**Hand-over after the visit to the civil protection academy**

The academy trains volunteer crews to fly by a live picture in goggles. It wants a palm-sized first-person-view quadcopter on which beginners learn before they move up to large machines. It buys by public tender, about 4,000 aircraft a year, and spares are priced in the same bid.

**What they already own**
- Single lithium cells, 300 mAh, 3.7 V, 60 x 11 x 6.5 mm and 7.5 g, with a two-way PH 2.0 plug. They are charged off the aircraft.
- Goggles for analogue video at 5.8 GHz, and 2.4 GHz hand controllers.

**What the tender asks**
- Class: 63 mm between opposite motors.
- It must drop into a case pocket 95 mm wide, 90 mm long and 32 mm deep, propellers fitted. Soft leads may fold.
- At most 30 g without the cell.
- Four minutes in a hover on one cell.
- Full thrust at least 2.5 times the flying weight, so that trainees can practise recoveries.
- It must survive a crash of 100 g, taken downward at any motor and forward by the cell.
- A trainee changes a propeller by hand, without tools. Other repairs are done at a bench with small drivers.
- Both radio links need approval in the finished aircraft.

**Use**

Dry, dusty sports halls, 5 to 35 °C. Crews stand behind nets while anything flies. Each aircraft does several cells a day and hits the floor on most of them.

**Money**

A middle-priced product. Price carries much of the score, but an aircraft that is always on the bench loses us the next round.

**Our side**

We are a model-aircraft maker with a general workshop: lathes, mills, routers, laser cutting, printers, presses and injection moulding, plus a board assembly line. Outside suppliers cover castings, heat treatment, coatings, springs, fasteners, motor parts, cameras, antennas and connectors.

# The design

**What the tender fixes**

Flying mass is 29 g for the dry aircraft plus the 7.5 g cell: 36.5 g, or 0.36 N. Hover needs 0.090 N from each rotor. Full thrust of 2.5 times the weight needs 0.22 N each; I design for 0.25 N.

The cell holds 0.3 Ah x 3.7 V = 1.11 Wh. With about 20% left in it, four minutes allows roughly 13 W in a hover. I estimate 14.8 W at this mass, which leaves about 11%.

At 100 g, a motor with its propeller, taken as 2.6 g, pushes down with 2.6 N, and the cell pushes forward with 7.4 N.

**Fitting a body between four discs**

| Choice | Taken | Rejected | Why |
|---|---|---|---|
| Motor layout, 63 mm diagonal | 50.2 x 38 mm rectangle | 44.5 mm square | With 35 mm propellers the square leaves 9.5 mm between the discs. The rectangle leaves 15.2 mm, enough for a 13.2 mm body |
| Propeller | 35 mm | 31 mm | Ideal hover power rises as 1/diameter, here by 13% |
| Guards | none | four rings, about 3 g | Crews are behind nets. 3 g raises rotor power by about 13%, which endangers the four minutes |
| Frame | two flat plates on three posts | one moulded tub | The boards stay open to the air and to the bench, and a broken plate is replaced alone |

Fore and aft, the discs clear each other by 38 - 35 = 3 mm.

The plates stand 15 mm apart. Between them lie the main board on 4 mm spacers and rubber dampers, then the video board on a pin header. The tallest socket ends 0.9 mm under the top plate. The camera sits in the nose, tilted up 30° for forward flight, and the cell lies on the roof.

**Arms of plain sheet**

The bottom plate is 2.5 mm carbon laminate with arms 3.4 mm wide. The lever from motor to body is about 21.4 mm. The section modulus is 3.4 x 2.5² / 6 = 3.54 mm³, so 2.6 N gives only about 16 MPa. A 100 g landing on one motor puts the whole aircraft, 36 N, on its arm: 36 N x 21.4 mm / 3.54 mm³ = 218 MPa. Carbon laid in several directions bears about 400 MPa.

Phenolic laminate of 1.5 mm, at a bending strength near 120 MPa, would break at about 7 N, and glass-epoxy of 2 mm would be near its limit. Carbon conducts, screens aerials that lie close to it, and costs more, but here strength outweighs price and radio. The plate must still pass drop and radio range tests. It weighs about 2.4 g more than the thin phenolic, and each gram shortens the hover. It is also stiffer: with a modulus near 50 GPa the arm resonates at roughly 800 Hz, against 140 Hz in phenolic, and the control filters must cope with that.

The top plate has no arms and lies close over the video antenna, so it is phenolic. The heads of the board screws are sunk 1 mm into the thick plate. Screws of 12 mm then reach through their nuts, where 14 mm ones would stand in the way of the camera's plug.

**A motor 10.5 mm across**

Direct drive leaves no gears to strip. The bought stator is 8 mm across, wound for 17,000 rpm/V, which gives 0.56 mN m per ampere. Full throttle takes about 2.5 A, so 1.4 mN m, against 1.7 mN m lasting and 2.8 mN m peak.

The shaft is 1 mm. The smallest common ball bearings for it are 3 mm outside, but the tube inside the stator is only 2.96 mm. Two oiled bronze bushes fit. They are sized in line after pressing, because pressing closes their bores.

The propeller pushes onto the shaft. A nut or screws would need a tool.

**How each piece is made at 4,000 aircraft a year**

| Piece | Material | Process | What it asks of the shape |
|---|---|---|---|
| Bottom plate | carbon laminate | routed, with the dust drawn off | flat, inside corners of 0.55 mm radius or more, four recesses from below, edges sanded where leads pass |
| Top plate | phenolic laminate | routed | flat, inside corners of 0.55 mm radius or more |
| Posts | aluminium 6061-T6 | turned, tapped | plain cylinder |
| Camera mount, tail mount, battery loop | TPU | injection moulded | draft in the post bores, straight pulls for the slides |
| Propellers, two hands | PA6, dyed | injection moulded | outer blades 0.6 mm thick, cored hub |
| Motor base, bell cap | aluminium 7075-T6 | turned, then milled | round body, holes and lobes along the axis |
| Rotor ring | free-cutting steel | turned | carries the flux behind the magnets |
| Shaft | stainless steel 420 | headed, hardened, ground | collar upset from wire |
| Main and video board | FR4 | board line | flat outlines, sockets soldered on |

The three soft mounts come to 12,000 pieces a year, which justifies moulds over printing. TPU lets them grip posts, lens, antenna and cell by stretching, without screws of their own. Only the loop is bolted down. Its tunnel is 10.2 mm wide for the 11 mm cell.

Bought parts include the stators, magnets, bushes, clips, camera, antenna, dampers, fuse, connectors and fasteners.

**Leads past the blades**

- Three leads run from each motor along the top of its arm into a plug under the main board.
- The camera leads run under the top plate to the video board.
- The battery lead passes through a guide in the tail mount, which pinches it to take tugs on the plug off the solder. Its red wire carries a fuse close behind the plug.
- The video antenna points aft through an eye in the same mount. Its thick part passes the right rear disc with only 1.0 mm to spare.

**Building and mending it**

1. Build each motor aside, balance its bell, and screw it to its arm from below.
2. Fit the board screws and spacers. Lower the main board with its dampers and its soldered battery lead, fuse included, fit its nuts, then plug in the motors and the video board.
3. Push posts and camera into the nose mount, and the post and antenna into the tail mount. Set both down, plug in the camera and the antenna, and screw the posts from below.
4. Bolt the loop to the top plate and close the frame with three screws.
5. Test without propellers, then push them on.

Three screws open the aircraft for bench work. A new bottom plate means a full strip-down, the price of having all four arms in one piece.

**Check against the tender**

The tests called for here hold up release, and so do the spare boards, as spares are priced in the same bid. The stronger plugs and the tough sleeve named under the weak spots are not in the model below.

| Target | Verdict |
|---|---|
| 63 mm between opposite motors | Met: 2 x √(25.1² + 19²) = 63.0 mm |
| Pocket 95 x 90 x 32 mm | Met: 85.2 mm over the discs, 79.8 mm from nose ribs to antenna tip, 29.0 mm from screw heads to loop. The hard plug and fuse, at most 6 mm thick, fold into the 10.2 mm left behind the antenna |
| 30 g without cell | To be weighed: 29 g as drawn, carbon plate and fuse included, which leaves only 1 g, stronger plugs not counted |
| Their cell and plug | Met for fit: the loop stretches over the cell, and the lead ends in a PH 2.0 plug. But that plug runs above its rating and must give way to a stronger one, on their cells too, as noted below |
| Goggles and controllers | Met for the bands only: 5.8 GHz analogue transmitter, 2.4 GHz receiver. The controllers' protocol must be asked of the academy, and the receiver matched to it |
| Four minutes in a hover | To be tested: 14.8 W is an estimate. Four minutes then take 0.99 Wh of 1.11 Wh and leave about 11% in the cell; with 20% left, the hover lasts 3.6 minutes. To keep that reserve, a lighter aircraft or better propellers must bring the hover down to 13 W |
| Thrust 2.5 times weight | To be tested: 4 x 0.25 N / 0.36 N = 2.8 by estimate. It may fall below 2.5 once the time limit on full throttle acts, so a recovery must fit within that time |
| 100 g crash | To be tested: a landing taken by one arm alone puts 36 N x 21.4 mm / 3.54 mm³ = 218 MPa on it, against about 400 MPa, a factor of about 1.8 by calculation. The arms and the loop's grip on the cell need drop tests, repeated as in daily use. No sum yet shows that the loop holds 7.4 N; if the cell slips, it needs a stop in front |
| Propeller changed by hand | To be tested: I expect about 30 N to push it on, and up to nearly twice that for a tight bore. The motor must be held from below meanwhile, as 66 N breaks an arm. If fingers can't manage, the ribs in the bore must be eased |
| Other repairs with small drivers | Missed in part: plates, mounts, motors and boards come off with drivers, but a new battery lead or receiver aerial needs soldering, and so would a main board supplied without them. Spare main boards therefore come with both soldered on, fuse included; a torn lead or a blown fuse then costs a board, and whether the academy accepts that is an open question to it |
| Dusty halls, 5 to 35 °C, several cells a day | To be tested: the motors are open and their bushes have no seals. Hover time at 5 °C and the heat of board and plugs at 35 °C aren't shown either |
| Radio approval | To be tested on finished aircraft, as is the range of both links beside the carbon plate |
| 4,000 a year, middle price | The processes suit the volume; not costed. Aircraft and spares must both be costed before the bid |

**Weak spots**

- An arm that takes a landing alone breaks when the aircraft stops at about 180 g: 66 N / 0.36 N, by calculation.

- The battery plug is rated for 2 A and carries 4 A in a hover and 11 A at full throttle. The motor plugs, rated for 1 A, carry up to 2.5 A. Short flights and moving air help, but don't raise a rating. The main board limits how long full throttle lasts, to a time that heating tests on worn plugs have yet to give. Stronger plugs must replace both kinds before release, the battery plug on the academy's cells too, to which it hasn't agreed yet.
- The main board has no heat sink. In still air, with all four channels near 5 A, it could overheat, so it throttles back by its own temperature.
- There is no switch. Pulling the plug is the only hard cut-off by hand. A crash could short the battery lead and set the cell alight, so a 15 A fuse sits in the red wire close behind the plug. Three quarters of its rating is 11.25 A, enough for full throttle; it must be tested to carry 11 A and melt on a short. The 9 mm of wire between fuse and plug stay unprotected, and need a tough sleeve that isn't drawn yet.
- The blades are open and hit first in a sideways crash, so propellers are a consumable.

design.py (build123d, millimetres) builds the pieces and their assembly, and ends with product, the parts list, where each made piece names the folder of its shop programs. Its other words: bodies: what moves as one, the first standing still; joins: how the copies of a body hold; joints: a tree, each at 0 in the pose drawn; cables: drawn only; order: each copy with the way it comes from, and how far; show: about six seconds of the product at work; in_place: wound, tied or threaded where it sits; yearly: how many are made in a year; spec: the ratings, loads, sizes and flows of such a product; drives: what moves each axis; tools: tool points with their payload; balances: it walks, flies, swims or balances. Part 1 of 2:

FILE: design.py
"""Palm-sized 1S FPV quadcopter, 63 mm between opposite motors. The nose points to -y, the left side to +x."""
import math

from build123d import *


# Frame
MOTOR_X, MOTOR_Y, ARM_ANGLE = 25.1, 19, 30
FRONT_POST_X, FRONT_POST_Y, REAR_POST_Y = 6.8, -30.6, 31.5
POST_D, POST_H, POST_THREAD, POST_CHAMFER = 3.5, 15, 6, 0.2
BOTTOM_T, TOP_T = 2.5, 1
BUTTON_D, BUTTON_H, BUTTON_KEY, BUTTON_L = 3.5, 1.1, 1.5, 6
M2, M2_PITCH, M2_CLEAR = 2, 0.4, 2.1
M14, M14_PITCH, M14_CLEAR = 1.4, 0.3, 1.5
PAN_HEADS = {M14: (2.5, 0.8), M2: (3, 0.6)}  # JCIS 10-70 miniature pan heads, across and high
SPINE, TAIL, LOBE_R, TAIL_Y, ROUTER_R = 6.6, 4.9, 2.7, 34.6, 0.55
ARM_W, PAD_R, SIDE_ARM_W, SIDE_PAD_R = 3.4, 5.3, 2.8, 2.2
EAR_X = 10.1
DECK = BUTTON_H + BOTTOM_T
CEILING = DECK + POST_H
ROOF = CEILING + TOP_T
POSTS = [(-FRONT_POST_X, FRONT_POST_Y), (FRONT_POST_X, FRONT_POST_Y), (0, REAR_POST_Y)]

# Motor, heights from its foot: 0802 outrunner, 9 slots, 12 poles; foot 3 x M1.4 on a 6.6 circle
FOOT_PCD, FOOT_H, FOOT_LOBE_D, FOOT_HUB_D, FOOT_NECK_R = 6.6, 1.5, 2.8, 4.4, 1.2
FOOT_ANGLES = (60, 180, 300)
SHOULDER_D, TUBE_D, TUBE_H, BUSH_D, LEAD_IN = 3.8, 3, 5.7, 2, 0.1
BUSH_L, BUSH_FLANGE_D, BUSH_FLANGE_T, BUSH_PRESS, PILOT_HOLE = 1.5, 2.8, 0.3, 0.015, 3
STATOR_D, STATOR_H, STATOR_Z, YOKE_D, SLOTS, GLUE_GAP = 8, 2, 2.7, 4.1, 9, 0.04
TOOTH_W, SHOE_X, SHOE_W, COIL_X, COIL_BUILD = 0.7, 3.55, 2.2, 2.15, 0.55
POLES, AIR_GAP, MAGNET_H, MAGNET_W = 12, 0.15, 2.2, 1.85
BELL_D, RING_BORE, RING_Z, RING_H = 10.5, 9.7, 2.5, 3.2
SPIGOT_H, SPIGOT_PRESS, CAP_BORE, CAP_FLOOR = 1.4, 0.02, 8.7, 0.9
POCKET_W, POCKET_DEEP = MAGNET_W + GLUE_GAP, 0.5  # in the end of the spigot, one for each magnet
CAP_RIM, CAP_ROUND, CAP_DOME, CAP_BOSS_D, CAP_H = 0.5, 1, 2, 3.4, 2.8
VENTS, VENT_D, VENT_PCD, VENT_SLOT_W, VENT_SLOT_L, VENT_SLOT_PCD = 5, 2, 6.6, 1.2, 2.4, 6.2
SHAFT_D, SHAFT_Z, SHAFT_L = 1, -2, 15
JOURNAL_D, SEAT_D = SHAFT_D - 0.006, SHAFT_D + 0.01  # ground: a running fit in the oiled bushes, a press fit in cap and propeller
COLLAR_D, COLLAR_T = 1.6, 0.3
WASHER_D, NYLON_T, BRASS_T, END_PLAY = 2.2, 0.25, 0.5, 0.15
CLIP_D, CLIP_T, GROOVE_D, GROOVE_W = 2.25, 0.2, 0.8, 0.24  # DIN 6799 size 0.8
CAP_Z = RING_Z + RING_H
MAGNET_Z = CAP_Z - SPIGOT_H + POCKET_DEEP - MAGNET_H
COLLAR_Z = CAP_Z + CAP_FLOOR - COLLAR_T
CLIP_Z = -BUSH_FLANGE_T - END_PLAY - BRASS_T - CLIP_T
SLEEVE_X, SLEEVE_L, SLEEVE_W, SLEEVE_H, SLEEVE_WALL = 5.2, 3, 3, 1.6, 0.3

# Propeller, heights from the underside of the hub
PROP_D, BLADES, HUB_D, HUB_H, HUB_EDGE, DRAFT = 35, 3, 7, 4.5, 0.3, 0.5
HUB_WALL, HUB_BOSS_D, HUB_ROOF, HUB_GRIP, HUB_MOUTH_D = 1, 3, 1.1, 2.5, 1.3
HUB_RIBS, HUB_RIBS_D = 3, 0.92  # flat crush ribs in the bore, and the circle inside them
BLADE_EDGE = 0.25
# along the chord from the trailing edge, share of the thickness over that of the edges
BLADE_FOIL = [(0, 0), (0.1, 0.6), (0.2, 0.85), (0.4, 1), (0.7, 1), (0.85, 0.95), (0.95, 0.6), (1, 0)]
BLADE_ROWS = [
    (1.2, 2.6, 3.3, -1.3, 0.7, 0.1, 0.8),
    (3.9, 4.1, 3.8, -1.5, 0.8, 0.3, 0.7),
    (6.6, 5.0, 4.1, -1.6, 1.0, 0.4, 0.6),
    (9.3, 5.3, 4.0, -1.8, 1.3, 0.4, 0.6),
    (12.0, 5.0, 3.8, -2.0, 1.6, 0.3, 0.6),
    (14.8, 4.0, 3.5, -2.1, 1.9, 0.2, 0.6),
    (17.6, 2.0, 3.1, -2.3, 2.3, 0.1, 0.6),
]
PROP_Z = CAP_Z + CAP_H
# name, place, heading of the leads, angle of the first blade, anticlockwise
ROTORS = [
    ("front left", (MOTOR_X, -MOTOR_Y), 180 - ARM_ANGLE, 86, True),
    ("front right", (-MOTOR_X, -MOTOR_Y), ARM_ANGLE, 101, False),
    ("rear right", (-MOTOR_X, MOTOR_Y), -ARM_ANGLE, 79, True),
    ("rear left", (MOTOR_X, MOTOR_Y), 180 + ARM_ANGLE, 92, False),
]

# Main board on its dampers: 25.5 mm square turned by 45 degrees
STACK_R, BOARD_T, WING, WING_ROOT, WING_END, WAIST, WAIST_END = 18, 1, 4.9, 9.3, 15.5, 6.1, 14.7
PRONG, PRONG_END, NOTCH_D = 1.7, 18.8, 2.8
NUT_AF, NUT_H, SPACER_H = 4, 1.6, 4  # DIN 934 M2
DAMPER_D, DAMPER_LOW, DAMPER_HIGH = 4.2, 1.8, 1.6
DAMPER_SQUEEZE = 0.3  # at each end
STACK_SCREW_L, LOOP_SCREW_L, MOTOR_SCREW_L = 12, 5, 4
SINK_D, SINK = 3.3, 1  # recesses under the bottom plate for the heads of the board screws
STACK = [(STACK_R, 0), (0, STACK_R), (-STACK_R, 0), (0, -STACK_R)]
BOARD_Z = DECK + SPACER_H + DAMPER_LOW
BOARD_TOP = BOARD_Z + BOARD_T
SOCKET_X, SOCKET_Y, SOCKET_PITCH, SOCKET_HOLE = 12, 3.4, 1.25, 0.5  # PicoBlade 1.25, three ways
# The sockets stand 0.6 proud of the wing's edges: two rows of single transistors lie between them
SOCKET_W, SOCKET_FRONT, SOCKET_BACK, SOCKET_H, SOCKET_WALL, SOCKET_FLOOR, PLUG_OUT = 5.5, 2.1, 1.1, 4.2, 0.45, 1.2, 0.7
SOCKET_PIN, SOCKET_PIN_OUT, SOCKET_PIN_IN, PLUG_GRIP = 0.32, 0.8, 3.4, 0.04
BATTERY_PADS, BATTERY_HOLE = {"plus": (4.5, 7.5), "minus": (4.5, 10.2)}, 1.6
AERIAL_PAD, USB_Y = (4.3, 14), -12.6
STAKING, STAKING_D, STAKING_H = (AERIAL_PAD[0], AERIAL_PAD[1] + 1), 1.7, 1.3
USB_W, USB_T, USB_H, USB_DEEP, USB_WALL = 6.9, 1.85, 7, 3.5, 0.3  # the mouth of USB 2.0 micro B

# Video transmitter, plugged onto the main board by a five-way header of 2 mm pitch
HEADER_X, HEADER_Y, HEADER_PITCH, HEADER_WAYS, HEADER_H, RECEPTACLE_H, HEADER_HOLE = -4.6, 6, 2, 5, 1.5, 2.1, 0.8
HEADER_PIN, HEADER_PIN_OUT, HEADER_PIN_IN, CONTACT_W = 0.5, 0.5, 1.7, 1
EARTH_PIN = (6.5, 5.7)  # a sixth way, which carries the board's free side
VTX_W, VTX_FRONT, VTX_REAR, VTX_CORNER, VTX_T = 12.6, -2.5, 15.2, 2.5, 0.8
VTX_EAR_X, VTX_EAR_Y, VTX_EAR_L = 9.1, 4, 3
VTX_Z = BOARD_TOP + RECEPTACLE_H + HEADER_H
VTX_TOP = VTX_Z + VTX_T
HEADER_PINS = [(HEADER_X, HEADER_Y + k * HEADER_PITCH) for k in range(HEADER_WAYS)]
VTX_PINS = [*HEADER_PINS, EARTH_PIN]
VIDEO_SOCKET, VIDEO_W, VIDEO_L, VIDEO_H, VIDEO_OUT = (-0.2, 12.2), 5, 4.2, 2.9, 1.4  # JST SH 1.0, three ways
COAX_SOCKET, COAX_HEADING = (-4.6, -0.1), 150
UFL_D, UFL_H, UFL_BASE, UFL_BASE_T, UFL_PLUG_D, UFL_MATED, UFL_TAIL, UFL_TAIL_W = 2, 1.25, 2.6, 0.35, 2.7, 2.3, 3, 1.3  # U.FL
ANTENNA_X, ANTENNA_Z, ANTENNA_FRONT, BALUN_D, WHIP_D, WHIP_END = -4.6, 15.6, 15.6, 4, 3, 42.8

# Camera and its mount
LENS_Y, LENS_Z, CAMERA_TILT, LENS_D, LENS_L, LENS_PROUD = -32.8, 14.7, 30, 6.8, 6, 0.6
GLASS_D, BEZEL_D, BEZEL_DEEP = 2, 3.4, 0.4
HOLDER_W, HOLDER_L, HOLDER_PLAY, SENSOR_W, SENSOR_T = 8, 2.7, 0.4, 10, 1.4
SLEEVE_R, NOSE_BACK, SIDE_CUT_X, SIDE_CUT_Z, FACE_W, FACE_FLARE = 3.2, -27.4, 7.2, 13, 7.2, 0.6
PANEL_W, PANEL_TOP, PANEL_DEEP, PANEL_T, CHIN_LOW, CHIN_HIGH, CHIN_H = 10, 9.4, 0.8, 3.4, 8, 3.8, 4
GRIP, POST_GRIP, BEAD, BEAD_W, MOUTH = 0.2, 0.1, 0.15, 1.2, 0.3  # the seats of the soft mounts
RIB_X, RIB_W = 7, 1.6
RIB_PROFILE = [(-33, DECK), (-35.6, DECK), (-37, 5), (-37, 5.8), (-33.6, 10.4), (-33, 10.4)]

# Tail mount
TAIL_R, EYE_X, EYE_FRONT, EYE_REAR, EYE_H = 3.3, -7.8, 27.8, 32.3, 6
GUIDE_X, GUIDE_FRONT, GUIDE_REAR, GUIDE_TOP = 6.4, 29.3, 33.3, 9.4
GUIDE_SLOT_X, GUIDE_SLOT_Z, GUIDE_SLOT_W, GUIDE_SLOT_H = 4.3, 6.6, 1.3, 3  # it pinches the battery lead
GUIDE_SLIT = 1  # the lead snaps in from below, and the bottom plate then shuts it in

# Battery loop: it stretches over a 300 mAh stick cell, 11 x 6.5 x 60
LOOP_Y, LOOP_L, LOOP_W, LOOP_H, LOOP_WALL, LOOP_FLOOR, LOOP_CHAMFER = -2, 8, 12.8, 9.4, 1.3, 1.2, 1.6
TUNNEL_H, TUNNEL_CHAMFER, LOOP_FOOT_END = 6.7, 0.5, 3
RECESS_W, RECESS_DEEP, RECESS_LEDGE = 5.2, 0.6, 0.5
LOOP_SCREW_X = (LOOP_W + NUT_AF) / 2
LOOP_FOOT_X = LOOP_SCREW_X + NUT_AF / 2
LOOP_SCREWS = [(-LOOP_SCREW_X, LOOP_Y), (LOOP_SCREW_X, LOOP_Y)]

# Leads
PHASE_D, VIDEO_D, POWER_D, COAX_D, AERIAL_D, WHISKER_D = 0.6, 0.7, 1.5, 1, 0.8, 0.4
POWER_PLUG, POWER_PLUG_ANGLE, POWER_PITCH, POWER_PLUG_H = (7, 60.5), 40, 2, 4.6  # PH 2.0, two ways
FUSE_X, FUSE_Y, FUSE_D, FUSE_L = 5, 44, 2.6, 8  # in the red lead, under shrink tube

UP = (Align.CENTER, Align.CENTER, Align.MIN)
DOWN = (Align.CENTER, Align.CENTER, Align.MAX)
CAMERA = Plane((0, LENS_Y, LENS_Z), x_dir=(1, 0, 0), z_dir=(0, -math.cos(math.radians(CAMERA_TILT)), math.sin(math.radians(CAMERA_TILT))))


def polar(radius, angle, centre=(0, 0)):
    return (centre[0] + radius * math.cos(math.radians(angle)), centre[1] + radius * math.sin(math.radians(angle)))


def both_sides(half):
    """The corners of a symmetric outline from those of its left half, listed nose to tail."""
    return half + [(-x, *rest) for x, *rest in reversed(half) if x]


def rounded_outline(corners):
    """A face through corners (x, y) or (x, y, radius)."""
    points = [Vector(c[:2]) for c in corners]
    bends = []
    for before, corner, after, (_, _, *radius) in zip(points[-1:] + points, points, points[1:] + points[:1], corners):
        enter, leave = (corner - before).normalized(), (after - corner).normalized()
        reach = (radius[0] if radius else ROUTER_R) * math.tan(math.radians(enter.get_angle(leave)) / 2)
        bends.append((corner - enter * reach, corner + leave * reach, enter))
    with BuildSketch(mode=Mode.PRIVATE) as outline:
        with BuildLine():
            for (start, end, enter), (following, *_) in zip(bends, bends[1:] + bends[:1]):
                if start != end:
                    TangentArc(start, end, tangent=enter)
                Line(end, following)
        make_face()
    face = outline.face()
    return face if face.normal_at().Z > 0 else -face


def turned(profile):
    """A solid of revolution about z from corners (radius, height)."""
    with BuildPart(mode=Mode.PRIVATE) as body:
        with BuildSketch(Plane.XZ):
            with BuildLine():
                Polyline(*profile, close=True)
            make_face()
        revolve(axis=Axis.Z)
    return body.part


def motor_screw_places():
    return [polar(FOOT_PCD / 2, heading + a, at) for _, at, heading, *_ in ROTORS for a in FOOT_ANGLES]


def arm_corners():
    """The rear left arm from its inner root, round the motor pad and the pointed tip, to its outer root."""
    tilt = math.radians(ARM_ANGLE)
    edge = lambda x, side: (x, MOTOR_Y + (x - MOTOR_X) * math.tan(tilt) + side * ARM_W / 2 / math.cos(tilt))
    pad = lambda dx, dy, r: (MOTOR_X + dx, MOTOR_Y + dy, r)
    return [(*edge(SPINE, -1), 1.5), (*edge(21.4, -1), 3), pad(PAD_R, -PAD_R - 0.2, 4.9), pad(PAD_R, 1.7, 2.5), pad(4.2, 3.3, 1), pad(4.9, 5, 1.5), pad(4.4, 6.7, 0.8),
            pad(-3, 5.3, 8), (*edge(18.7, 1), 3), (*edge(SPINE, 1), 1.5)]


def make_bottom_plate():
    arm = arm_corners()
    nose = [(0, -33.9, 2.5), (3.7, -32, 2), (FRONT_POST_X + LOBE_R, -34.2, LOBE_R), (FRONT_POST_X + LOBE_R + 0.2, -26, 2), (SPINE, -21, 4)]
    side = [(SPINE, -SIDE_ARM_W / 2, 1.2), (STACK_R - 2.6, -SIDE_ARM_W / 2, 1), (STACK_R - 1.2, -SIDE_PAD_R, 1.5), (STACK_R + SIDE_PAD_R, -SIDE_PAD_R, 2.1)]
    tail = [(SPINE, 17.3, 1), (TAIL, 19.3, 1), (TAIL, 31.4, 1), (0, TAIL_Y, 3)]
    mirrored = lambda corners: [(x, -y, r) for x, y, r in reversed(corners)]
    usb_window = both_sides([(4.4, -15.4, 1), (4.4, -8.4, 1)])
    with BuildPart() as plate:
        with BuildSketch():
            add(rounded_outline(both_sides(nose + mirrored(arm) + side + mirrored(side) + arm + tail)))
            add(rounded_outline(both_sides([(0, -30.6), (2.1, -28.8), (2.1, -24.4), (0, -22.6)])), mode=Mode.SUBTRACT)
            add(rounded_outline(usb_window), mode=Mode.SUBTRACT)
            add(rounded_outline(both_sides([(0, 5), (3.5, 7.5), (3.5, 12), (0, 14.5)])), mode=Mode.SUBTRACT)
            add(rounded_outline(both_sides([(0, -5), (3.5, -2), (3.5, 0), (0, 3)])), mode=Mode.SUBTRACT)
            for places, d in ((POSTS + STACK, M2_CLEAR), (motor_screw_places(), M14_CLEAR), ([r[1] for r in ROTORS], PILOT_HOLE)):
                with Locations(*places):
                    Circle(d / 2, mode=Mode.SUBTRACT)
        extrude(amount=BOTTOM_T)
        # The heads of the board screws are sunk, so that their tips stay clear of the camera's plug
        with Locations(*[(x, y, 0) for x, y in STACK]):
            Cylinder(SINK_D / 2, SINK, align=UP, mode=Mode.SUBTRACT)
    return plate.part


def make_top_plate():
    half = [(0, -28.9, 4), (3.8, -30.4, 2), (4.8, FRONT_POST_Y - LOBE_R, 2), (FRONT_POST_X + LOBE_R, FRONT_POST_Y - LOBE_R, LOBE_R), (FRONT_POST_X + LOBE_R, -28, 3), (SPINE, -23.2, 6),
            (SPINE, LOOP_Y - 6.2, 1.5), (EAR_X, LOOP_Y - 3.2, 1), (EAR_X, LOOP_Y + 3.2, 1), (SPINE, LOOP_Y + 6.2, 1.5), (SPINE, 17.3, 1), (TAIL, 19.3, 1), (TAIL, 31.4, 1), (0, TAIL_Y, 3)]
    windows = [
        both_sides([(0, -26.2), (2.1, -24.3), (2.1, -20.5), (0, -18.6)]),
        [(-4, -18.2), (-2.3, -18.2), (0, -16), (2.3, -18.2), (4, -18.2), (4, -8.8), (1.3, -8.8), (0.1, -7.6), (-4, -7.6)],
        [(4, 14.5), (2.3, 14.5), (0, 12.1), (-2.3, 14.5), (-4, 14.5), (-4, 4.8), (-1.3, 4.8), (-0.1, 3.6), (4, 3.6)],
        both_sides([(0, 15.1), (1, 15.9), (1, 19), (1.4, 20), (1.4, 27.7), (0, 29)]),
    ]
    with BuildPart() as plate:
        with BuildSketch():
            add(rounded_outline(both_sides(half)))
            for window in windows:
                add(rounded_outline(window), mode=Mode.SUBTRACT)
            with Locations(*POSTS, *LOOP_SCREWS):
                Circle(M2_CLEAR / 2, mode=Mode.SUBTRACT)
        extrude(amount=TOP_T)
    return plate.part


def make_post():
    with BuildPart() as post:
        Cylinder(POST_D / 2, POST_H, align=UP)
        chamfer(post.edges().filter_by(GeomType.CIRCLE), POST_CHAMFER)
        Cylinder((M2 - M2_PITCH) / 2, POST_H, align=UP, mode=Mode.SUBTRACT)
        with Locations((0, 0, 0), (0, 0, POST_H - POST_THREAD)):
            Cylinder(M2 / 2, POST_THREAD, align=UP, mode=Mode.SUBTRACT)
    return post.part


def soft_seat(d, length, beads):
    """A bore along z that grips a round piece, with a lead-in at each end and a bead at each of the given heights."""
    r = (d - GRIP) / 2
    rings = [corner for z in beads for corner in ((r, z - BEAD_W / 2), (r - BEAD, z), (r, z + BEAD_W / 2))]
    return turned([(0, 0), (r + MOUTH, 0), (r, MOUTH), *rings, (r, length - MOUTH), (r + MOUTH, length), (0, length)])


def post_seat():
    """The bore that grips a post: it narrows by the draft from its lead-in at the top."""
    r = (POST_D - POST_GRIP) / 2
    return turned([(0, 0), (r - POST_H * math.tan(math.radians(DRAFT)), 0), (r, POST_H - MOUTH), (r + MOUTH, POST_H), (0, POST_H)])


def lens_seat():
    return soft_seat(LENS_D, LENS_L + MOUTH, [(LENS_L + MOUTH) / 2])


def camera_face():
    """The room before the mount's face, which leans back with the camera between flared cheeks."""
    with BuildPart(mode=Mode.PRIVATE) as room:
        with BuildSketch(Plane(CAMERA.offset(-LENS_PROUD).origin, x_dir=(1, 0, 0), z_dir=CAMERA.y_dir)):
            Polygon((-FACE_W / 2, 0), (-FACE_W / 2 - 5 * FACE_FLARE, -5), (FACE_W / 2 + 5 * FACE_FLARE, -5), (FACE_W / 2, 0), align=None)
        extrude(amount=8, both=True)
    return room.part


def make_camera_mount():
    front = FRONT_POST_Y - SLEEVE_R
    outer = FRONT_POST_X + SLEEVE_R
    with BuildPart() as mount:
        with BuildSketch(Plane.XY.offset(DECK)):
            with Locations(*POSTS[:2]):
                Circle(SLEEVE_R)
            with Locations((0, front)):
                Rectangle(2 * FRONT_POST_X, NOSE_BACK - front, align=(Align.CENTER, Align.MIN))
        extrude(amount=POST_H)
        add(camera_face(), mode=Mode.SUBTRACT)
        # The sleeves open toward the propellers
        with BuildSketch(Plane.XZ.offset(-FRONT_POST_Y)):
            Polygon((SIDE_CUT_X, CEILING), (SIDE_CUT_X, SIDE_CUT_Z), (outer + 1, SIDE_CUT_Z - 0.6 * (outer + 1 - SIDE_CUT_X)), (outer + 1, CEILING), align=None)
            mirror(about=Plane.YZ)
        extrude(amount=SLEEVE_R + 1, both=True, mode=Mode.SUBTRACT)
        # Sunk panel under the lens, hollow behind, with the chin window
        with BuildSketch(Plane.YZ):
            Polygon((front, DECK), (front + PANEL_DEEP, DECK), (front + PANEL_DEEP, PANEL_TOP - PANEL_DEEP), (front, PANEL_TOP), align=None)
        extrude(amount=PANEL_W / 2, both=True, mode=Mode.SUBTRACT)
        with BuildSketch(Plane.XZ.offset(-front)):
            Polygon((-CHIN_LOW / 2, DECK), (CHIN_LOW / 2, DECK), (CHIN_HIGH / 2, DECK + CHIN_H), (-CHIN_HIGH / 2, DECK + CHIN_H), align=None)
        extrude(amount=front - NOSE_BACK, mode=Mode.SUBTRACT)
        with Locations((0, front + PANEL_DEEP + PANEL_T, DECK)):
            Box(HOLDER_W + HOLDER_PLAY, SLEEVE_R + 1, PANEL_TOP - DECK, align=(Align.CENTER, Align.MIN, Align.MIN), mode=Mode.SUBTRACT)
        # Bumper ribs
        for x in (-RIB_X, RIB_X):
            with BuildSketch(Plane.YZ.offset(x)):
                Polygon(*RIB_PROFILE[::-1], align=None)
            extrude(amount=RIB_W / 2, both=True)
        # Seats of the lens, its holder and the posts
        with Locations(CAMERA.offset(-LENS_L)):
            add(lens_seat(), mode=Mode.SUBTRACT)
        with Locations(CAMERA.offset(-LENS_L)):
            Box(HOLDER_W + HOLDER_PLAY, HOLDER_W + HOLDER_PLAY, 2 * HOLDER_L, align=DOWN, mode=Mode.SUBTRACT)
        with Locations(*[(x, y, DECK) for x, y in POSTS[:2]]):
            add(post_seat(), mode=Mode.SUBTRACT)
    return mount.part


def make_tail_mount():
    eye, bead = EYE_REAR - EYE_FRONT, MOUTH + BEAD_W / 2 + 0.1
    with BuildPart() as mount:
        with Locations((0, REAR_POST_Y, DECK)):
            Cylinder(TAIL_R, POST_H, align=UP)
        # Eye for the video antenna
        with BuildSketch(Plane.XY.offset(CEILING)):
            add(rounded_outline([(EYE_X, EYE_FRONT), (-1.5, EYE_FRONT), (0, REAR_POST_Y, 0), (0, EYE_REAR, 0), (EYE_X, EYE_REAR)]))
        extrude(amount=-EYE_H)
        # Guide for the battery lead
        with BuildSketch(Plane.XZ.offset(-GUIDE_REAR)):
            add(rounded_outline([(0, DECK, 0), (GUIDE_X - 0.9, DECK, 0), (GUIDE_X, DECK + 1.4, 1), (GUIDE_X, GUIDE_TOP, 1), (0, GUIDE_TOP + GUIDE_X, 0)]))
        extrude(amount=GUIDE_REAR - GUIDE_FRONT)
        with BuildSketch(Plane.XZ.offset(-REAR_POST_Y)):
            with Locations((GUIDE_SLOT_X, GUIDE_SLOT_Z)):
                SlotOverall(GUIDE_SLOT_H, GUIDE_SLOT_W, rotation=90)
            with Locations((GUIDE_SLOT_X, DECK)):
                Polygon(*both_sides([(GUIDE_SLIT / 2 + MOUTH, 0), (GUIDE_SLIT / 2, 2 * MOUTH), (GUIDE_SLIT / 2, GUIDE_SLOT_Z - DECK)]), align=None)
        extrude(amount=2 * TAIL_R, both=True, mode=Mode.SUBTRACT)
        # A bead at each end of the eye springs the antenna back in line after a knock
        with Locations(Plane.XZ.offset(-EYE_REAR)):
            with Locations((ANTENNA_X, ANTENNA_Z)):
                add(soft_seat(WHIP_D, eye, [bead, eye - bead]), mode=Mode.SUBTRACT)
        with Locations((0, REAR_POST_Y, DECK)):
            add(post_seat(), mode=Mode.SUBTRACT)
    return mount.part


def make_battery_loop():
    with BuildPart() as loop:
        with BuildSketch(Plane.XZ) as hoop:
            Rectangle(LOOP_W, LOOP_H, align=(Align.CENTER, Align.MIN))
            chamfer(hoop.vertices().group_by(Axis.Y)[-1], LOOP_CHAMFER)
        extrude(amount=LOOP_L / 2, both=True)
        # The walls are fluted, which leaves them room to bow beside the nuts; the ledge under each flute keeps its nut from turning
        with BuildSketch(Plane.XY.offset(LOOP_FLOOR + RECESS_LEDGE)):
            x, y = LOOP_W / 2, RECESS_W / 2
            Polygon((x, -y), (x, y), (x - RECESS_DEEP, y - RECESS_DEEP), (x - RECESS_DEEP, RECESS_DEEP - y), align=None)
            mirror(about=Plane.YZ)
        extrude(amount=LOOP_H, dir=(0, 0, 1), mode=Mode.SUBTRACT)
        with BuildSketch():
            foot = [(LOOP_SCREW_X, -LOOP_L / 2), (LOOP_FOOT_X, -LOOP_FOOT_END / 2), (LOOP_FOOT_X, LOOP_FOOT_END / 2), (LOOP_SCREW_X, LOOP_L / 2)]
            add(rounded_outline(both_sides(foot)))
            with Locations((-LOOP_SCREW_X, 0), (LOOP_SCREW_X, 0)):
                Circle(M2_CLEAR / 2, mode=Mode.SUBTRACT)
        extrude(amount=LOOP_FLOOR)
        with BuildSketch(Plane.XZ) as tunnel:
            with Locations((0, LOOP_FLOOR)):
                Rectangle(LOOP_W - 2 * LOOP_WALL, TUNNEL_H, align=(Align.CENTER, Align.MIN))
            chamfer(tunnel.vertices(), TUNNEL_CHAMFER)
        extrude(amount=LOOP_L / 2, both=True, mode=Mode.SUBTRACT)
        # A lead-in for the cell at each end
        for side in (-1, 1):
            mouth = offset(tunnel.sketch, MOUTH, kind=Kind.INTERSECTION, mode=Mode.PRIVATE)
            loft([Pos(0, side * LOOP_L / 2) * mouth.face(), Pos(0, side * (LOOP_L / 2 - 2 * MOUTH)) * tunnel.sketch.face()], mode=Mode.SUBTRACT)
    return loop.part


def foot_outline():
    """Three screw lobes on a hub; the leads leave along +x, between two of them."""
    with BuildSketch(mode=Mode.PRIVATE) as foot:
        Circle(FOOT_HUB_D / 2)
        with PolarLocations(FOOT_PCD / 4, len(FOOT_ANGLES), FOOT_ANGLES[0]):
            SlotCenterToCenter(FOOT_PCD / 2, FOOT_LOBE_D)
        fillet([v for v in foot.vertices() if abs(math.hypot(v.X, v.Y) - FOOT_HUB_D / 2) < 0.01 and abs(v.Y) > 0.01], FOOT_NECK_R)
    return foot.face()


def make_motor_base():
    tube = (TUBE_D - GLUE_GAP) / 2
    with BuildPart() as base:
        with BuildSketch():
            add(foot_outline())
            with PolarLocations(FOOT_PCD / 2, len(FOOT_ANGLES), FOOT_ANGLES[0]):
                Circle(M14 / 2, mode=Mode.SUBTRACT)
        extrude(amount=FOOT_H)
        add(turned([(0, FOOT_H), (SHOULDER_D / 2, FOOT_H), (SHOULDER_D / 2, STATOR_Z), (tube, STATOR_Z), (tube, TUBE_H - LEAD_IN), (tube - LEAD_IN, TUBE_H), (0, TUBE_H)]))
        Cylinder(BUSH_D / 2, TUBE_H, align=UP, mode=Mode.SUBTRACT)
        chamfer([e for e in base.edges().filter_by(GeomType.CIRCLE) if abs(e.radius - BUSH_D / 2) < 0.001], LEAD_IN)
    return base.part


def make_bush():
    with BuildPart() as bush:
        Cylinder(BUSH_FLANGE_D / 2, BUSH_FLANGE_T, align=UP)
        Cylinder((BUSH_D + BUSH_PRESS) / 2, BUSH_L - BUSH_FLANGE_T, align=DOWN)
        Cylinder(SHAFT_D / 2, 2 * BUSH_L, mode=Mode.SUBTRACT)
    return bush.part


def make_stator_core():
    with BuildPart() as core:
        with BuildSketch():
            with PolarLocations(0, SLOTS):
                Rectangle(SHOE_X, TOOTH_W, align=(Align.MIN, Align.CENTER))
            with PolarLocations(SHOE_X, SLOTS):
                Rectangle(1, SHOE_W, align=(Align.MIN, Align.CENTER))
            Circle(STATOR_D / 2, mode=Mode.INTERSECT)
            Circle(YOKE_D / 2)
            Circle(TUBE_D / 2, mode=Mode.SUBTRACT)
        extrude(amount=STATOR_H)
    return core.part


def make_winding():
    with BuildPart() as coil:
        for x in (COIL_X, SHOE_X):
            width = 2 * x * math.tan(math.pi / SLOTS) - 0.25
            with BuildSketch(Plane.YZ.offset(x)):
                with Locations((0, STATOR_H / 2)):
                    RectangleRounded(width, STATOR_H + 2 * COIL_BUILD, COIL_BUILD)
        loft()
        with Locations((0, 0, STATOR_H / 2)):
            Box(STATOR_D, TOOTH_W, STATOR_H, mode=Mode.SUBTRACT)
    with BuildPart() as winding:
        with PolarLocations(0, SLOTS):
            add(coil.part)
        # The wires that link the coils lie in a ring under their inner ends
        add(turned([(COIL_X + 0.1, -0.15), (COIL_X + 0.1, -COIL_BUILD - 0.2), (COIL_X + 0.7, -COIL_BUILD - 0.2), (COIL_X + 0.7, -0.15)]))
    return winding.part


def make_magnet():
    with BuildPart() as magnet:
        with BuildSketch():
            Circle((RING_BORE - GLUE_GAP) / 2)
            Circle(STATOR_D / 2 + AIR_GAP, mode=Mode.SUBTRACT)
            Rectangle(RING_BORE, MAGNET_W, align=(Align.MIN, Align.CENTER), mode=Mode.INTERSECT)
        extrude(amount=MAGNET_H)
    return magnet.part


def make_magnet_ring():
    with BuildPart() as ring:
        with BuildSketch():
            Circle(BELL_D / 2)
            Circle(RING_BORE / 2, mode=Mode.SUBTRACT)
        extrude(amount=RING_H)
        chamfer(ring.edges().group_by(Axis.Z)[-1], LEAD_IN)
    return ring.part


def cap_profile():
    """The outside of the bell cap from its boss down to its rim, heights from the top of the ring."""
    with BuildLine(mode=Mode.PRIVATE) as profile:
        Polyline((CAP_BOSS_D / 2, CAP_H), (CAP_BOSS_D / 2, CAP_DOME))
        FilletPolyline((CAP_BOSS_D / 2, CAP_DOME), (BELL_D / 2, CAP_RIM + CAP_ROUND), (BELL_D / 2, 0), radius=CAP_ROUND)
    return profile.line


def make_bell_cap():
    spigot = (RING_BORE + SPIGOT_PRESS) / 2
    with BuildPart() as cap:
        with BuildSketch(Plane.XZ):
            with BuildLine():
                add(cap_profile())
                Polyline((BELL_D / 2, 0), (spigot, 0), (spigot, LEAD_IN - SPIGOT_H), (spigot - LEAD_IN, -SPIGOT_H), (CAP_BORE / 2, -SPIGOT_H), (CAP_BORE / 2, CAP_FLOOR),
                         (SHAFT_D / 2 + LEAD_IN, CAP_FLOOR), (SHAFT_D / 2, CAP_FLOOR + LEAD_IN), (SHAFT_D / 2, CAP_H), (CAP_BOSS_D / 2, CAP_H))
            make_face()
        revolve(axis=Axis.Z)
        # Round vents and slots in turn
        with BuildSketch():
            with PolarLocations(VENT_PCD / 2, VENTS):
                Circle(VENT_D / 2)
            with PolarLocations(VENT_SLOT_PCD / 2, VENTS, 180 / VENTS):
                SlotOverall(VENT_SLOT_L, VENT_SLOT_W)
        extrude(amount=CAP_H, mode=Mode.SUBTRACT)
        # The teeth between the pockets space the magnets
        with BuildSketch(Plane.XY.offset(-SPIGOT_H)):
            with PolarLocations(CAP_BORE / 2, POLES):
                Rectangle(BELL_D - CAP_BORE, POCKET_W)
        extrude(amount=POCKET_DEEP, mode=Mode.SUBTRACT)
    return cap.part


def make_shaft():
    """A journal, a collar that the bell cap is pressed down to, and a smooth seat for cap and propeller."""
    groove = CLIP_Z - SHAFT_Z
    with BuildPart() as shaft:
        Cylinder(JOURNAL_D / 2, COLLAR_Z - SHAFT_Z, align=UP)
        with Locations((0, 0, COLLAR_Z - SHAFT_Z)):
            Cylinder(COLLAR_D / 2, COLLAR_T, align=UP)
            Cylinder(SEAT_D / 2, SHAFT_L + SHAFT_Z - COLLAR_Z, align=UP)
        chamfer([shaft.edges().sort_by(Axis.Z)[end] for end in (0, -1)], LEAD_IN)
        add(turned([(GROOVE_D / 2, groove), (SHAFT_D, groove), (SHAFT_D, groove + GROOVE_W), (GROOVE_D / 2, groove + GROOVE_W)]), mode=Mode.SUBTRACT)
    return shaft.part


def make_washer(thickness):
    with BuildPart() as washer:
        Cylinder(WASHER_D / 2, thickness, align=UP)
        Cylinder(SHAFT_D / 2 + 0.03, thickness, align=UP, mode=Mode.SUBTRACT)
    return washer.part


def make_clip():
    with BuildPart() as clip:
        with BuildSketch():
            Circle(CLIP_D / 2)
            Circle(GROOVE_D / 2, mode=Mode.SUBTRACT)
            Polygon((0, -0.29), (0.4, -0.29), (CLIP_D, -1.2), (CLIP_D, 1.2), (0.4, 0.29), (0, 0.29), align=None, mode=Mode.SUBTRACT)
        extrude(amount=CLIP_T)
    return clip.part


def make_lead_sleeve():
    with BuildPart() as sleeve:
        with BuildSketch(Plane.YZ.offset(SLEEVE_X)):
            with Locations((0, SLEEVE_H / 2)):
                SlotOverall(SLEEVE_W, SLEEVE_H)
                SlotOverall(SLEEVE_W - 2 * SLEEVE_WALL, SLEEVE_H - 2 * SLEEVE_WALL, mode=Mode.SUBTRACT)
        extrude(amount=SLEEVE_L)
    return sleeve.part


def blade_line(row, side=0):
    """One section from its trailing to its leading edge: the camber line, or with side 1 or -1 its upper or lower face."""
    _, lead_y, lead_z, trail_y, trail_z, camber, thickness = row
    chord, rise = lead_y - trail_y, lead_z - trail_z
    half = lambda t, share: (BLADE_EDGE + share * (thickness - BLADE_EDGE)) / 2 * math.hypot(1, (rise + 4 * camber * (1 - 2 * t)) / chord)
    return [(trail_y + t * chord, trail_z + t * rise + 4 * camber * t * (1 - t) + side * half(t, share)) for t, share in BLADE_FOIL]


def make_propeller_ccw():
    lean = math.tan(math.radians(DRAFT))
    with BuildPart() as blade:
        for row in BLADE_ROWS:
            upper, lower = blade_line(row, 1), blade_line(row, -1)
            with BuildSketch(Plane.YZ.offset(row[0])):
                with BuildLine():
                    Spline(*lower)
                    Line(lower[-1], upper[-1])
                    Spline(*upper[::-1])
                    Line(upper[0], lower[0])
                make_face()
        loft()
        Cylinder(PROP_D / 2, 3 * HUB_H, mode=Mode.INTERSECT)
    with BuildPart() as propeller:
        Cylinder(HUB_D / 2, HUB_H, align=UP)
        fillet(propeller.edges().sort_by(Axis.Z)[-1], HUB_EDGE)
        with PolarLocations(0, BLADES):
            add(blade.part)
        on_hub = lambda edge: all(abs(math.hypot((edge @ t).X, (edge @ t).Y) - HUB_D / 2) < 0.01 for t in (0, 0.5, 1))
        fillet(propeller.edges().filter_by(GeomType.BSPLINE).filter_by(on_hub), HUB_EDGE)
        # The hub is cored from below round the boss that grips the shaft
        deep = HUB_H - HUB_ROOF
        add(turned([(HUB_BOSS_D / 2 - deep * lean, 0), (HUB_D / 2 - HUB_WALL + deep * lean, 0), (HUB_D / 2 - HUB_WALL, deep), (HUB_BOSS_D / 2, deep)]), mode=Mode.SUBTRACT)
        fillet(propeller.edges().filter_by(GeomType.CIRCLE).filter_by_position(Axis.Z, deep - 0.01, deep + 0.01), HUB_EDGE)
        # A long lead-in below the grip, for a 1 mm motor shaft: it goes on and off between finger and thumb
        # The ribs centre the shaft, and keep their grip where the moulded bore comes out wide
        with BuildSketch():
            Circle(SHAFT_D / 2)
            RegularPolygon(HUB_RIBS_D / 2, HUB_RIBS, major_radius=False, mode=Mode.INTERSECT)
        extrude(amount=HUB_H, mode=Mode.SUBTRACT)
        Cone(HUB_MOUTH_D / 2, HUB_RIBS_D / 2, HUB_H - HUB_GRIP, align=UP, mode=Mode.SUBTRACT)
    return propeller.part


def make_propeller_cw():
    with BuildPart() as propeller:
        add(mirror(make_propeller_ccw(), about=Plane.XZ, mode=Mode.PRIVATE))
    return propeller.part


def socket_pins():
    return [(math.copysign(SOCKET_X, x) + k * SOCKET_PITCH, math.copysign(SOCKET_Y, y)) for _, (x, y), *_ in ROTORS for k in (-1, 0, 1)]


def main_board_outline():
    """A cross with an open notch for a damper at each tip."""
    quarter = [(PRONG_END, 0, 0), (PRONG_END, PRONG, 0), (WING_END, WING, 1), (WING_ROOT, WING, 1), (WAIST, WING + WING_ROOT - WAIST, 1), (WAIST, WAIST_END, 1), (PRONG, PRONG_END, 0)]
    half = [(x, -y, r) for x, y, r in quarter[:0:-1]] + quarter[1:]
    with BuildSketch(mode=Mode.PRIVATE) as outline:
        add(rounded_outline(both_sides(half)))
        with Locations(*STACK):
            Circle(NOTCH_D / 2, mode=Mode.SUBTRACT)
    return outline.face()


def make_main_board():
    with BuildPart() as board:
        with BuildSketch():
            add(main_board_outline())
            for places, d in ((socket_pins(), SOCKET_HOLE), (VTX_PINS, HEADER_HOLE), (BATTERY_PADS.values(), BATTERY_HOLE)):
                with Locations(*places):
                    Circle(d / 2, mode=Mode.SUBTRACT)
        extrude(amount=BOARD_T)
    return board.part


def video_board_outline():
    """An ear stands out on the left, behind the top plate's ear."""
    side, tip = VTX_W / 2, VTX_EAR_L / 2
    root = tip + VTX_EAR_X - side
    ear = [(side, VTX_EAR_Y - root, 1), (VTX_EAR_X, VTX_EAR_Y - tip, 1), (VTX_EAR_X, VTX_EAR_Y + tip, 1), (side, VTX_EAR_Y + root, 1)]
    return rounded_outline([(-side, VTX_FRONT), (side, VTX_FRONT), *ear, (side, VTX_REAR - VTX_CORNER), (side - VTX_CORNER, VTX_REAR), (-side, VTX_REAR)])


def make_video_board():
    with BuildPart() as board:
        with BuildSketch():
            add(video_board_outline())
            with Locations(*VTX_PINS):
                Circle(HEADER_HOLE / 2, mode=Mode.SUBTRACT)
        extrude(amount=VTX_T)
    return board.part


def make_strip(ways, height, bore):
    """The insulator of a break-away header or socket strip."""
    with BuildPart() as strip:
        with BuildSketch():
            Rectangle(HEADER_PITCH, ways * HEADER_PITCH)
            with GridLocations(HEADER_PITCH, HEADER_PITCH, 2, ways + 1):
                Rectangle(0.35, 0.35, rotation=45, mode=Mode.SUBTRACT)
            with GridLocations(0, HEADER_PITCH, 1, ways):
                Rectangle(bore, bore, mode=Mode.SUBTRACT)
        extrude(amount=height)
    return strip.part


def make_contact():
    """A spring box that grips a header pin, with its solder tail."""
    with BuildPart() as contact:
        Box(CONTACT_W, CONTACT_W, RECEPTACLE_H, align=UP)
        with Locations((0, 0, RECEPTACLE_H)):
            Box(HEADER_PIN - PLUG_GRIP / 2, HEADER_PIN - PLUG_GRIP / 2, HEADER_PIN_IN + 0.2, align=DOWN, mode=Mode.SUBTRACT)
        Box(HEADER_PIN, HEADER_PIN, BOARD_T + HEADER_PIN_OUT, align=DOWN)
    return contact.part


def make_antenna_socket():
    with BuildPart() as socket:
        Box(UFL_BASE, UFL_BASE, UFL_BASE_T, align=UP)
        Cylinder(UFL_D / 2, UFL_H, align=UP)
        chamfer(socket.edges().sort_by(Axis.Z)[-1], LEAD_IN)
        add(turned([(0.25, UFL_BASE_T), (UFL_D / 2 - 0.2, UFL_BASE_T), (UFL_D / 2 - 0.2, UFL_H), (0.25, UFL_H)]), mode=Mode.SUBTRACT)
    return socket.part


def make_antenna_plug():
    """It stands on its socket's base; the cable is crimped in the tail, which points along +x."""
    with BuildPart() as plug:
        with Locations((0, 0, UFL_BASE_T)):
            Cylinder(UFL_PLUG_D / 2, UFL_MATED - UFL_BASE_T, align=UP)
        with Locations((0, 0, UFL_MATED)):
            Box(UFL_TAIL, UFL_TAIL_W, UFL_TAIL_W, align=(Align.MIN, Align.CENTER, Align.MAX))
        Cylinder((UFL_D - PLUG_GRIP) / 2, UFL_H + LEAD_IN, align=UP, mode=Mode.SUBTRACT)
    return plug.part


def make_motor_socket():
    """It hangs under the board, its window toward +y."""
    middle, depth = (SOCKET_FRONT - SOCKET_BACK) / 2, SOCKET_FRONT + SOCKET_BACK
    with BuildPart() as socket:
        with Locations((0, middle, 0)):
            Box(SOCKET_W, depth, SOCKET_H, align=DOWN)
        with Locations((0, middle, -SOCKET_FLOOR)):
            Box(SOCKET_W - 2 * SOCKET_WALL, depth - 2 * SOCKET_WALL, SOCKET_H, align=DOWN, mode=Mode.SUBTRACT)
        with Locations((0, SOCKET_FRONT, -0.3)):
            Box(1, 2 * SOCKET_WALL, 2.5, align=DOWN, mode=Mode.SUBTRACT)
        with GridLocations(SOCKET_PITCH, 0, 3, 1):
            Box(SOCKET_PIN, SOCKET_PIN, SOCKET_H, align=DOWN, mode=Mode.SUBTRACT)
    return socket.part


def make_pin(width, length):
    """A square contact pin with pointed ends."""
    with BuildPart() as pin:
        Box(width, width, length, align=UP)
        chamfer(pin.edges().filter_by(Plane.XY), width / 4)
    return pin.part


def make_motor_plug():
    middle, depth = (SOCKET_FRONT - SOCKET_BACK) / 2, SOCKET_FRONT + SOCKET_BACK
    with BuildPart() as plug:
        with Locations((0, middle, -SOCKET_FLOOR)):
            Box(SOCKET_W - 2 * SOCKET_WALL + PLUG_GRIP, depth - 2 * SOCKET_WALL + PLUG_GRIP, SOCKET_H - SOCKET_FLOOR, align=DOWN)
        with Locations((0, middle, -SOCKET_H)):
            Box(SOCKET_W - 0.3, depth - 0.4, PLUG_OUT, align=DOWN)
        with GridLocations(SOCKET_PITCH, 0, 3, 1):
            Box(SOCKET_PIN, SOCKET_PIN, SOCKET_PIN_IN + 0.2, align=DOWN, mode=Mode.SUBTRACT)
    return plug.part


def make_usb_socket():
    """It hangs under the board, its mouth over a window in the bottom plate."""
    with BuildPart() as socket:
        with BuildSketch(Plane.XY.offset(-USB_H)) as mouth:
            Rectangle(USB_W, USB_T)
            chamfer(mouth.vertices().group_by(Axis.Y)[-1], 0.75)
        extrude(offset(mouth.sketch, USB_WALL, mode=Mode.PRIVATE), amount=USB_H)
        extrude(mouth.sketch, amount=USB_DEEP, mode=Mode.SUBTRACT)
        with Locations((0, -0.35, 0)):
            Box(5, 0.6, USB_H - 0.8, align=DOWN)
    return socket.part


def make_video_socket():
    with BuildPart() as socket:
        Box(VIDEO_W, VIDEO_L, VIDEO_H, align=UP)
        with Locations((0, 1, 0.5)):
            Box(VIDEO_W - 1, VIDEO_L, VIDEO_H - 1, align=UP, mode=Mode.SUBTRACT)
    return socket.part


def make_video_plug():
    with BuildPart() as plug:
        with Locations((0, 0.5, 0.5 - PLUG_GRIP / 2)):
            Box(VIDEO_W - 1 + PLUG_GRIP, VIDEO_L - 1, VIDEO_H - 1 + PLUG_GRIP, align=UP)
        with Locations((0, (VIDEO_L + VIDEO_OUT) / 2, 0.2)):
            Box(VIDEO_W, VIDEO_OUT, VIDEO_H - 0.4, align=UP)
    return plug.part

def make_power_plug():
    """The leads enter at x = 0; the shroud round the two pins opens toward +x."""
    along = (Align.MIN, Align.CENTER, Align.CENTER)
    with BuildPart() as plug:
        Box(4, 4.6, 3.4, align=along)
        with Locations((4, 0, 0)):
            Box(6.5, 6, POWER_PLUG_H, align=along)
        with Locations((5.5, 0, 0)):
            Box(5, 4.8, POWER_PLUG_H - 1.2, align=along, mode=Mode.SUBTRACT)
        with Locations((7.5, 0, POWER_PLUG_H / 2)):
            Box(3, 1.4, 1.4, align=along, mode=Mode.SUBTRACT)
        # Windows for the contacts' locking tangs
        with Locations((1.2, -POWER_PITCH / 2, 1.7), (1.2, POWER_PITCH / 2, 1.7)):
            Box(2, 1.1, 1.2, align=along, mode=Mode.SUBTRACT)
        with Locations((5.5, -POWER_PITCH / 2, 0), (5.5, POWER_PITCH / 2, 0)):
            Box(3.5, 0.5, 0.5, align=along)
    return plug.part


def make_fuse():
    """An axial fuse in shrink tube, along z between the two ends of the red lead."""
    with BuildPart() as fuse:
        Cylinder(FUSE_D / 2, FUSE_L, align=UP)
        fillet(fuse.edges().filter_by(GeomType.CIRCLE), 0.3)
    return fuse.part


def make_camera():
    """It looks along +z from the front of its lens."""
    with BuildPart() as camera:
        Cylinder(LENS_D / 2, LENS_L, align=DOWN)
        chamfer(camera.edges().sort_by(Axis.Z)[-1], 0.3)
        Cone(GLASS_D / 2 + 0.3, BEZEL_D / 2, BEZEL_DEEP, align=DOWN, mode=Mode.SUBTRACT)
        Cylinder(GLASS_D / 2, 1, align=DOWN, mode=Mode.SUBTRACT)
        with Locations((0, 0, -LENS_L)):
            Box(HOLDER_W, HOLDER_W, HOLDER_L, align=DOWN)
        with Locations((0, 0, -LENS_L - HOLDER_L)):
            Box(SENSOR_W, SENSOR_W, SENSOR_T, align=DOWN)
    return camera.part


def make_camera_glass():
    with BuildPart() as glass:
        with BuildSketch(Plane.XZ):
            with BuildLine():
                Polyline((0, -0.15), (0, -1), (GLASS_D / 2, -1), (GLASS_D / 2, -BEZEL_DEEP))
                TangentArc((0, -0.15), (GLASS_D / 2, -BEZEL_DEEP), tangent=(1, 0))
            make_face()
        revolve(axis=Axis.Z)
    return glass.part


def make_antenna():
    """A sleeve dipole in shrink tube, along z from the end that the coaxial cable enters."""
    step, length = EYE_FRONT - ANTENNA_FRONT, WHIP_END - ANTENNA_FRONT
    with BuildPart() as antenna:
        add(turned([(0, 0), (WHIP_D / 2 - 0.4, 0), (BALUN_D / 2, 1.5), (BALUN_D / 2, step - 0.8), (WHIP_D / 2, step), (WHIP_D / 2, length), (1, length), (1, length - 2), (0, length - 2)]))
    return antenna.part


def make_staking():
    """A bead of adhesive over the jacket of the receiver's aerial, which takes the pull off its pads."""
    with BuildPart() as bead:
        Cylinder(STAKING_D / 2, STAKING_H, align=UP)
        fillet(bead.edges().sort_by(Axis.Z)[-1], 0.5)
        with Locations((0, 0, AERIAL_D / 2 + 0.1)):
            Cylinder(AERIAL_D / 2, 2 * STAKING_D, rotation=(90, 0, 0), mode=Mode.SUBTRACT)
    return bead.part


def make_damper():
    """As sold: spacer and nut squeeze each of its ends."""
    with BuildPart() as damper:
        with Locations((0, 0, -DAMPER_SQUEEZE)):
            Cylinder(DAMPER_D / 2, DAMPER_LOW + BOARD_T + DAMPER_HIGH + 2 * DAMPER_SQUEEZE, align=UP)
        fillet(damper.edges().filter_by(GeomType.CIRCLE), 0.3)
        add(turned([(NOTCH_D / 2, DAMPER_LOW), (DAMPER_D, DAMPER_LOW), (DAMPER_D, DAMPER_LOW + BOARD_T), (NOTCH_D / 2, DAMPER_LOW + BOARD_T)]), mode=Mode.SUBTRACT)
        Cylinder(M2 / 2, STACK_SCREW_L, mode=Mode.SUBTRACT)
    return damper.part


def make_hexagon(height):
    corner = NUT_AF / math.sqrt(3)
    with BuildPart() as hexagon:
        with BuildSketch():
            RegularPolygon(NUT_AF / 2, 6, major_radius=False, rotation=30)
        extrude(amount=height)
        add(turned([(M2 / 2, 0), (NUT_AF / 2 - 0.05, 0), (corner + 0.05, 0.2), (corner + 0.05, height - 0.2), (NUT_AF / 2 - 0.05, height), (M2 / 2, height)]), mode=Mode.INTERSECT)
    return hexagon.part


def make_button_screw():
    with BuildPart() as screw:
        with BuildSketch(Plane.XZ):
            with BuildLine():
                Polyline((1, BUTTON_H), (0, BUTTON_H), (0, -BUTTON_L), (M2 / 2 - 0.2, -BUTTON_L), (M2 / 2, 0.2 - BUTTON_L), (M2 / 2, 0), (BUTTON_D / 2, 0), (BUTTON_D / 2, 0.25))
                RadiusArc((1, BUTTON_H), (BUTTON_D / 2, 0.25), 2)
            make_face()
        revolve(axis=Axis.Z)
        with BuildSketch(Plane.XY.offset(BUTTON_H)):
            RegularPolygon(BUTTON_KEY / 2, 6, major_radius=False)
        extrude(amount=-0.8, mode=Mode.SUBTRACT)
    return screw.part


def make_pan_screw(d, length):
    across, high = PAN_HEADS[d]
    with BuildPart() as screw:
        Cylinder(across / 2, high, align=UP)
        fillet(screw.edges().sort_by(Axis.Z)[-1], 0.4)
        Cylinder(d / 2, length, align=DOWN)
        chamfer(screw.edges().sort_by(Axis.Z)[0], d / 8)
        with BuildSketch(Plane.XY.offset(high)):
            Rectangle(1.4, 0.35)
            Rectangle(0.35, 1.4)
        extrude(amount=-0.55, mode=Mode.SUBTRACT)
    return screw.part


def cable(d, finish, corners, radius):
    """A lead on the frame, straight between its corners and bent round them."""
    points = [Vector(c) for c in corners]
    ways = [(b - a).normalized() for a, b in zip(points, points[1:])]
    through = [(points[0], ways[0])]
    for corner, before, after in zip(points[1:], ways, ways[1:]):
        reach = radius * math.tan(math.radians(before.get_angle(after)) / 2)
        if (corner - before * reach - through[-1][0]).dot(before) > 0.15:
            through.append((corner - before * reach, before))
        through.append((corner + after * reach, after))
    if (points[-1] - through[-1][0]).dot(ways[-1]) > 0.15:
        through.append((points[-1], ways[-1]))
    return {"d": d, "finish": finish, "through": [["frame", [round(v, 3) for v in p], [round(v, 3) for v in w]] for p, w in through]}


def phase_leads():
    """From each winding through its sleeve, along the arm and round in a loop into the plug."""
    leads, plug_z, plug_y, bend = [], BOARD_Z - SOCKET_H - PLUG_OUT, SOCKET_Y + 0.1, 3.2 * PHASE_D
    for _, (x, y), *_ in ROTORS:
        for k in (-1, 0, 1):
            on_arm = lambda r, z: (*polar(k * 0.7, ARM_ANGLE - 90, polar(-r, ARM_ANGLE, (MOTOR_X, MOTOR_Y))), DECK + z)
            pin = SOCKET_X + k * SOCKET_PITCH
            corners = [on_arm(2.7, STATOR_Z - COIL_BUILD - 0.2), on_arm(4.6, SLEEVE_H / 2), on_arm(12.5, SLEEVE_H / 2), on_arm(19.6 - k * 0.8, 3.6),
                       (pin - 2.6, plug_y + 2, plug_z - bend), (pin, plug_y, plug_z - bend), (pin, plug_y, plug_z)]
            leads.append(cable(PHASE_D, "black rubber", [(math.copysign(a, x), math.copysign(b, y), c) for a, b, c in corners], bend))
    return leads


def video_leads():
    """From the top edge of the camera, over the transmitter and round into its plug."""
    leads, mouth, z = [], VIDEO_SOCKET[1] + VIDEO_L / 2 + VIDEO_OUT, VTX_TOP + VIDEO_H / 2
    for k, finish, window_x, side_x, side_z in ((-1, "black rubber", -3, 3.5, 17.9), (0, "#e8302a plastic", -0.6, 4.5, 17.3), (1, "#f2c81e plastic", 1.8, 5.5, 16.7)):
        start = CAMERA.from_local_coords((1.6 * k, SENSOR_W / 2 - 0.4, -LENS_L - HOLDER_L - SENSOR_T))
        pin, turn = VIDEO_SOCKET[0] + k, mouth + 3.6 - 0.9 * k
        corners = [start, (1.6 * k, -19.6, 15.2), (window_x, -14, 15.4), (window_x, -6, 16.6), (side_x, 1, side_z), (side_x, turn, side_z), (pin, turn, z), (pin, mouth, z)]
        leads.append(cable(VIDEO_D, finish, corners, 3.1 * VIDEO_D))
    return leads


def power_leads():
    """From the pads under the board, through the guide of the tail mount, to the plug; the fuse parts the red lead."""
    leads = []
    for side, finish, pad, swing, rise in ((-1, "#e8302a plastic", "plus", 8.2, -POWER_D / 2), (1, "black rubber", "minus", 6.3, POWER_D / 2)):
        end = polar(side * POWER_PITCH / 2, POWER_PLUG_ANGLE + 90, POWER_PLUG)
        x, y = BATTERY_PADS[pad]
        z = GUIDE_SLOT_Z + rise
        corners = [(x, y, BOARD_Z - POWER_D / 2), (swing, y + 3.5, BOARD_Z - 1.3), (swing - 1, 20, z + 0.6), (GUIDE_SLOT_X, GUIDE_FRONT - 2, z), (GUIDE_SLOT_X, GUIDE_REAR + 4 + 1.5 * side, z),
                   (*polar(-4 - side / 2, POWER_PLUG_ANGLE, end), POWER_PLUG_H / 2), (*end, POWER_PLUG_H / 2)]
        runs = [corners]
        if pad == "plus":
            fuse_at = lambda along: (FUSE_X, FUSE_Y + along, POWER_PLUG_H / 2)
            runs = [[*corners[:-2], fuse_at(-2), fuse_at(0)], [fuse_at(FUSE_L), *corners[-2:]]]
        leads += [cable(POWER_D, finish, run, 3.2 * POWER_D) for run in runs]
    return leads


def aerial_leads():
    """The transmitter's coaxial cable, and the receiver's with its bare quarter wave."""
    z = VTX_TOP + UFL_MATED - UFL_TAIL_W / 2
    low, bare = BOARD_TOP + AERIAL_D / 2 + 0.1, (5, 33.5, 12.4)
    coax = [(*polar(UFL_TAIL, COAX_HEADING, COAX_SOCKET), z), (*polar(UFL_TAIL + 2.4, COAX_HEADING, COAX_SOCKET), z), (-8.4, 7, 17.2), (ANTENNA_X, 11.5, 16.8), (ANTENNA_X, ANTENNA_FRONT, ANTENNA_Z)]
    return [cable(COAX_D, "black rubber", coax, 3.1 * COAX_D),
            cable(AERIAL_D, "black rubber", [(*AERIAL_PAD, low), (STAKING[0], 20, low), bare], 10),
            cable(WHISKER_D, "steel", [bare, (5, 36, 12.6), (2.2, 40, 9.8), (-1.8, 43, 7), (-7.5, 45.6, 4.2), (-14.5, 47.5, 1.5)], 5.5)]


if __name__ == "__main__":
    FLIP = Rotation(180, 0, 0)
    feet = [Location((*at, DECK), heading) for _, at, heading, *_ in ROTORS]
    bells = [Location((*at, DECK), angle) for _, at, _, angle, _ in ROTORS]
    sockets = [Location((math.copysign(SOCKET_X, x), math.copysign(SOCKET_Y, y), BOARD_Z), 0 if y > 0 else 180) for _, (x, y), *_ in ROTORS]
    post, base, bush, core, winding = make_post(), make_motor_base(), make_bush(), make_stator_core(), make_winding()
    magnet, ring, cap, shaft = make_magnet(), make_magnet_ring(), make_bell_cap(), make_shaft()
    nylon, brass, clip = make_washer(NYLON_T), make_washer(BRASS_T), make_clip()
    ccw, cw, sleeve, socket, plug = make_propeller_ccw(), make_propeller_cw(), make_lead_sleeve(), make_motor_socket(), make_motor_plug()
    socket_pin, header_pin = make_pin(SOCKET_PIN, SOCKET_PIN_IN + BOARD_T + SOCKET_PIN_OUT), make_pin(HEADER_PIN, HEADER_PIN_IN + HEADER_H + VTX_T + HEADER_PIN_OUT)
    contact = make_contact()
    damper, spacer, nut, button = make_damper(), make_hexagon(SPACER_H), make_hexagon(NUT_H), make_button_screw()
    motor_screw, stack_screw, loop_screw = make_pan_screw(M14, MOTOR_SCREW_L), make_pan_screw(M2, STACK_SCREW_L), make_pan_screw(M2, LOOP_SCREW_L)
    assembly = Compound(children=[
        Location((0, 0, BUTTON_H)) * make_bottom_plate(),  # Bottom plate-1
        Location((0, 0, CEILING)) * make_top_plate(),  # Top plate-1
        *[Location((x, y, DECK)) * post for x, y in POSTS],  # Post
        *[Location((x, y, BUTTON_H)) * FLIP * button for x, y in POSTS],  # Post screw
        *[Location((x, y, ROOF)) * button for x, y in POSTS],  # Post screw
        Location() * make_camera_mount(),  # Camera mount-1
        CAMERA.location * make_camera(),  # Camera-1
        CAMERA.location * make_camera_glass(),  # Camera glass-1
        Location() * make_tail_mount(),  # Tail mount-1
        Location((ANTENNA_X, ANTENNA_FRONT, ANTENNA_Z), (-90, 0, 0)) * make_antenna(),  # Video antenna-1
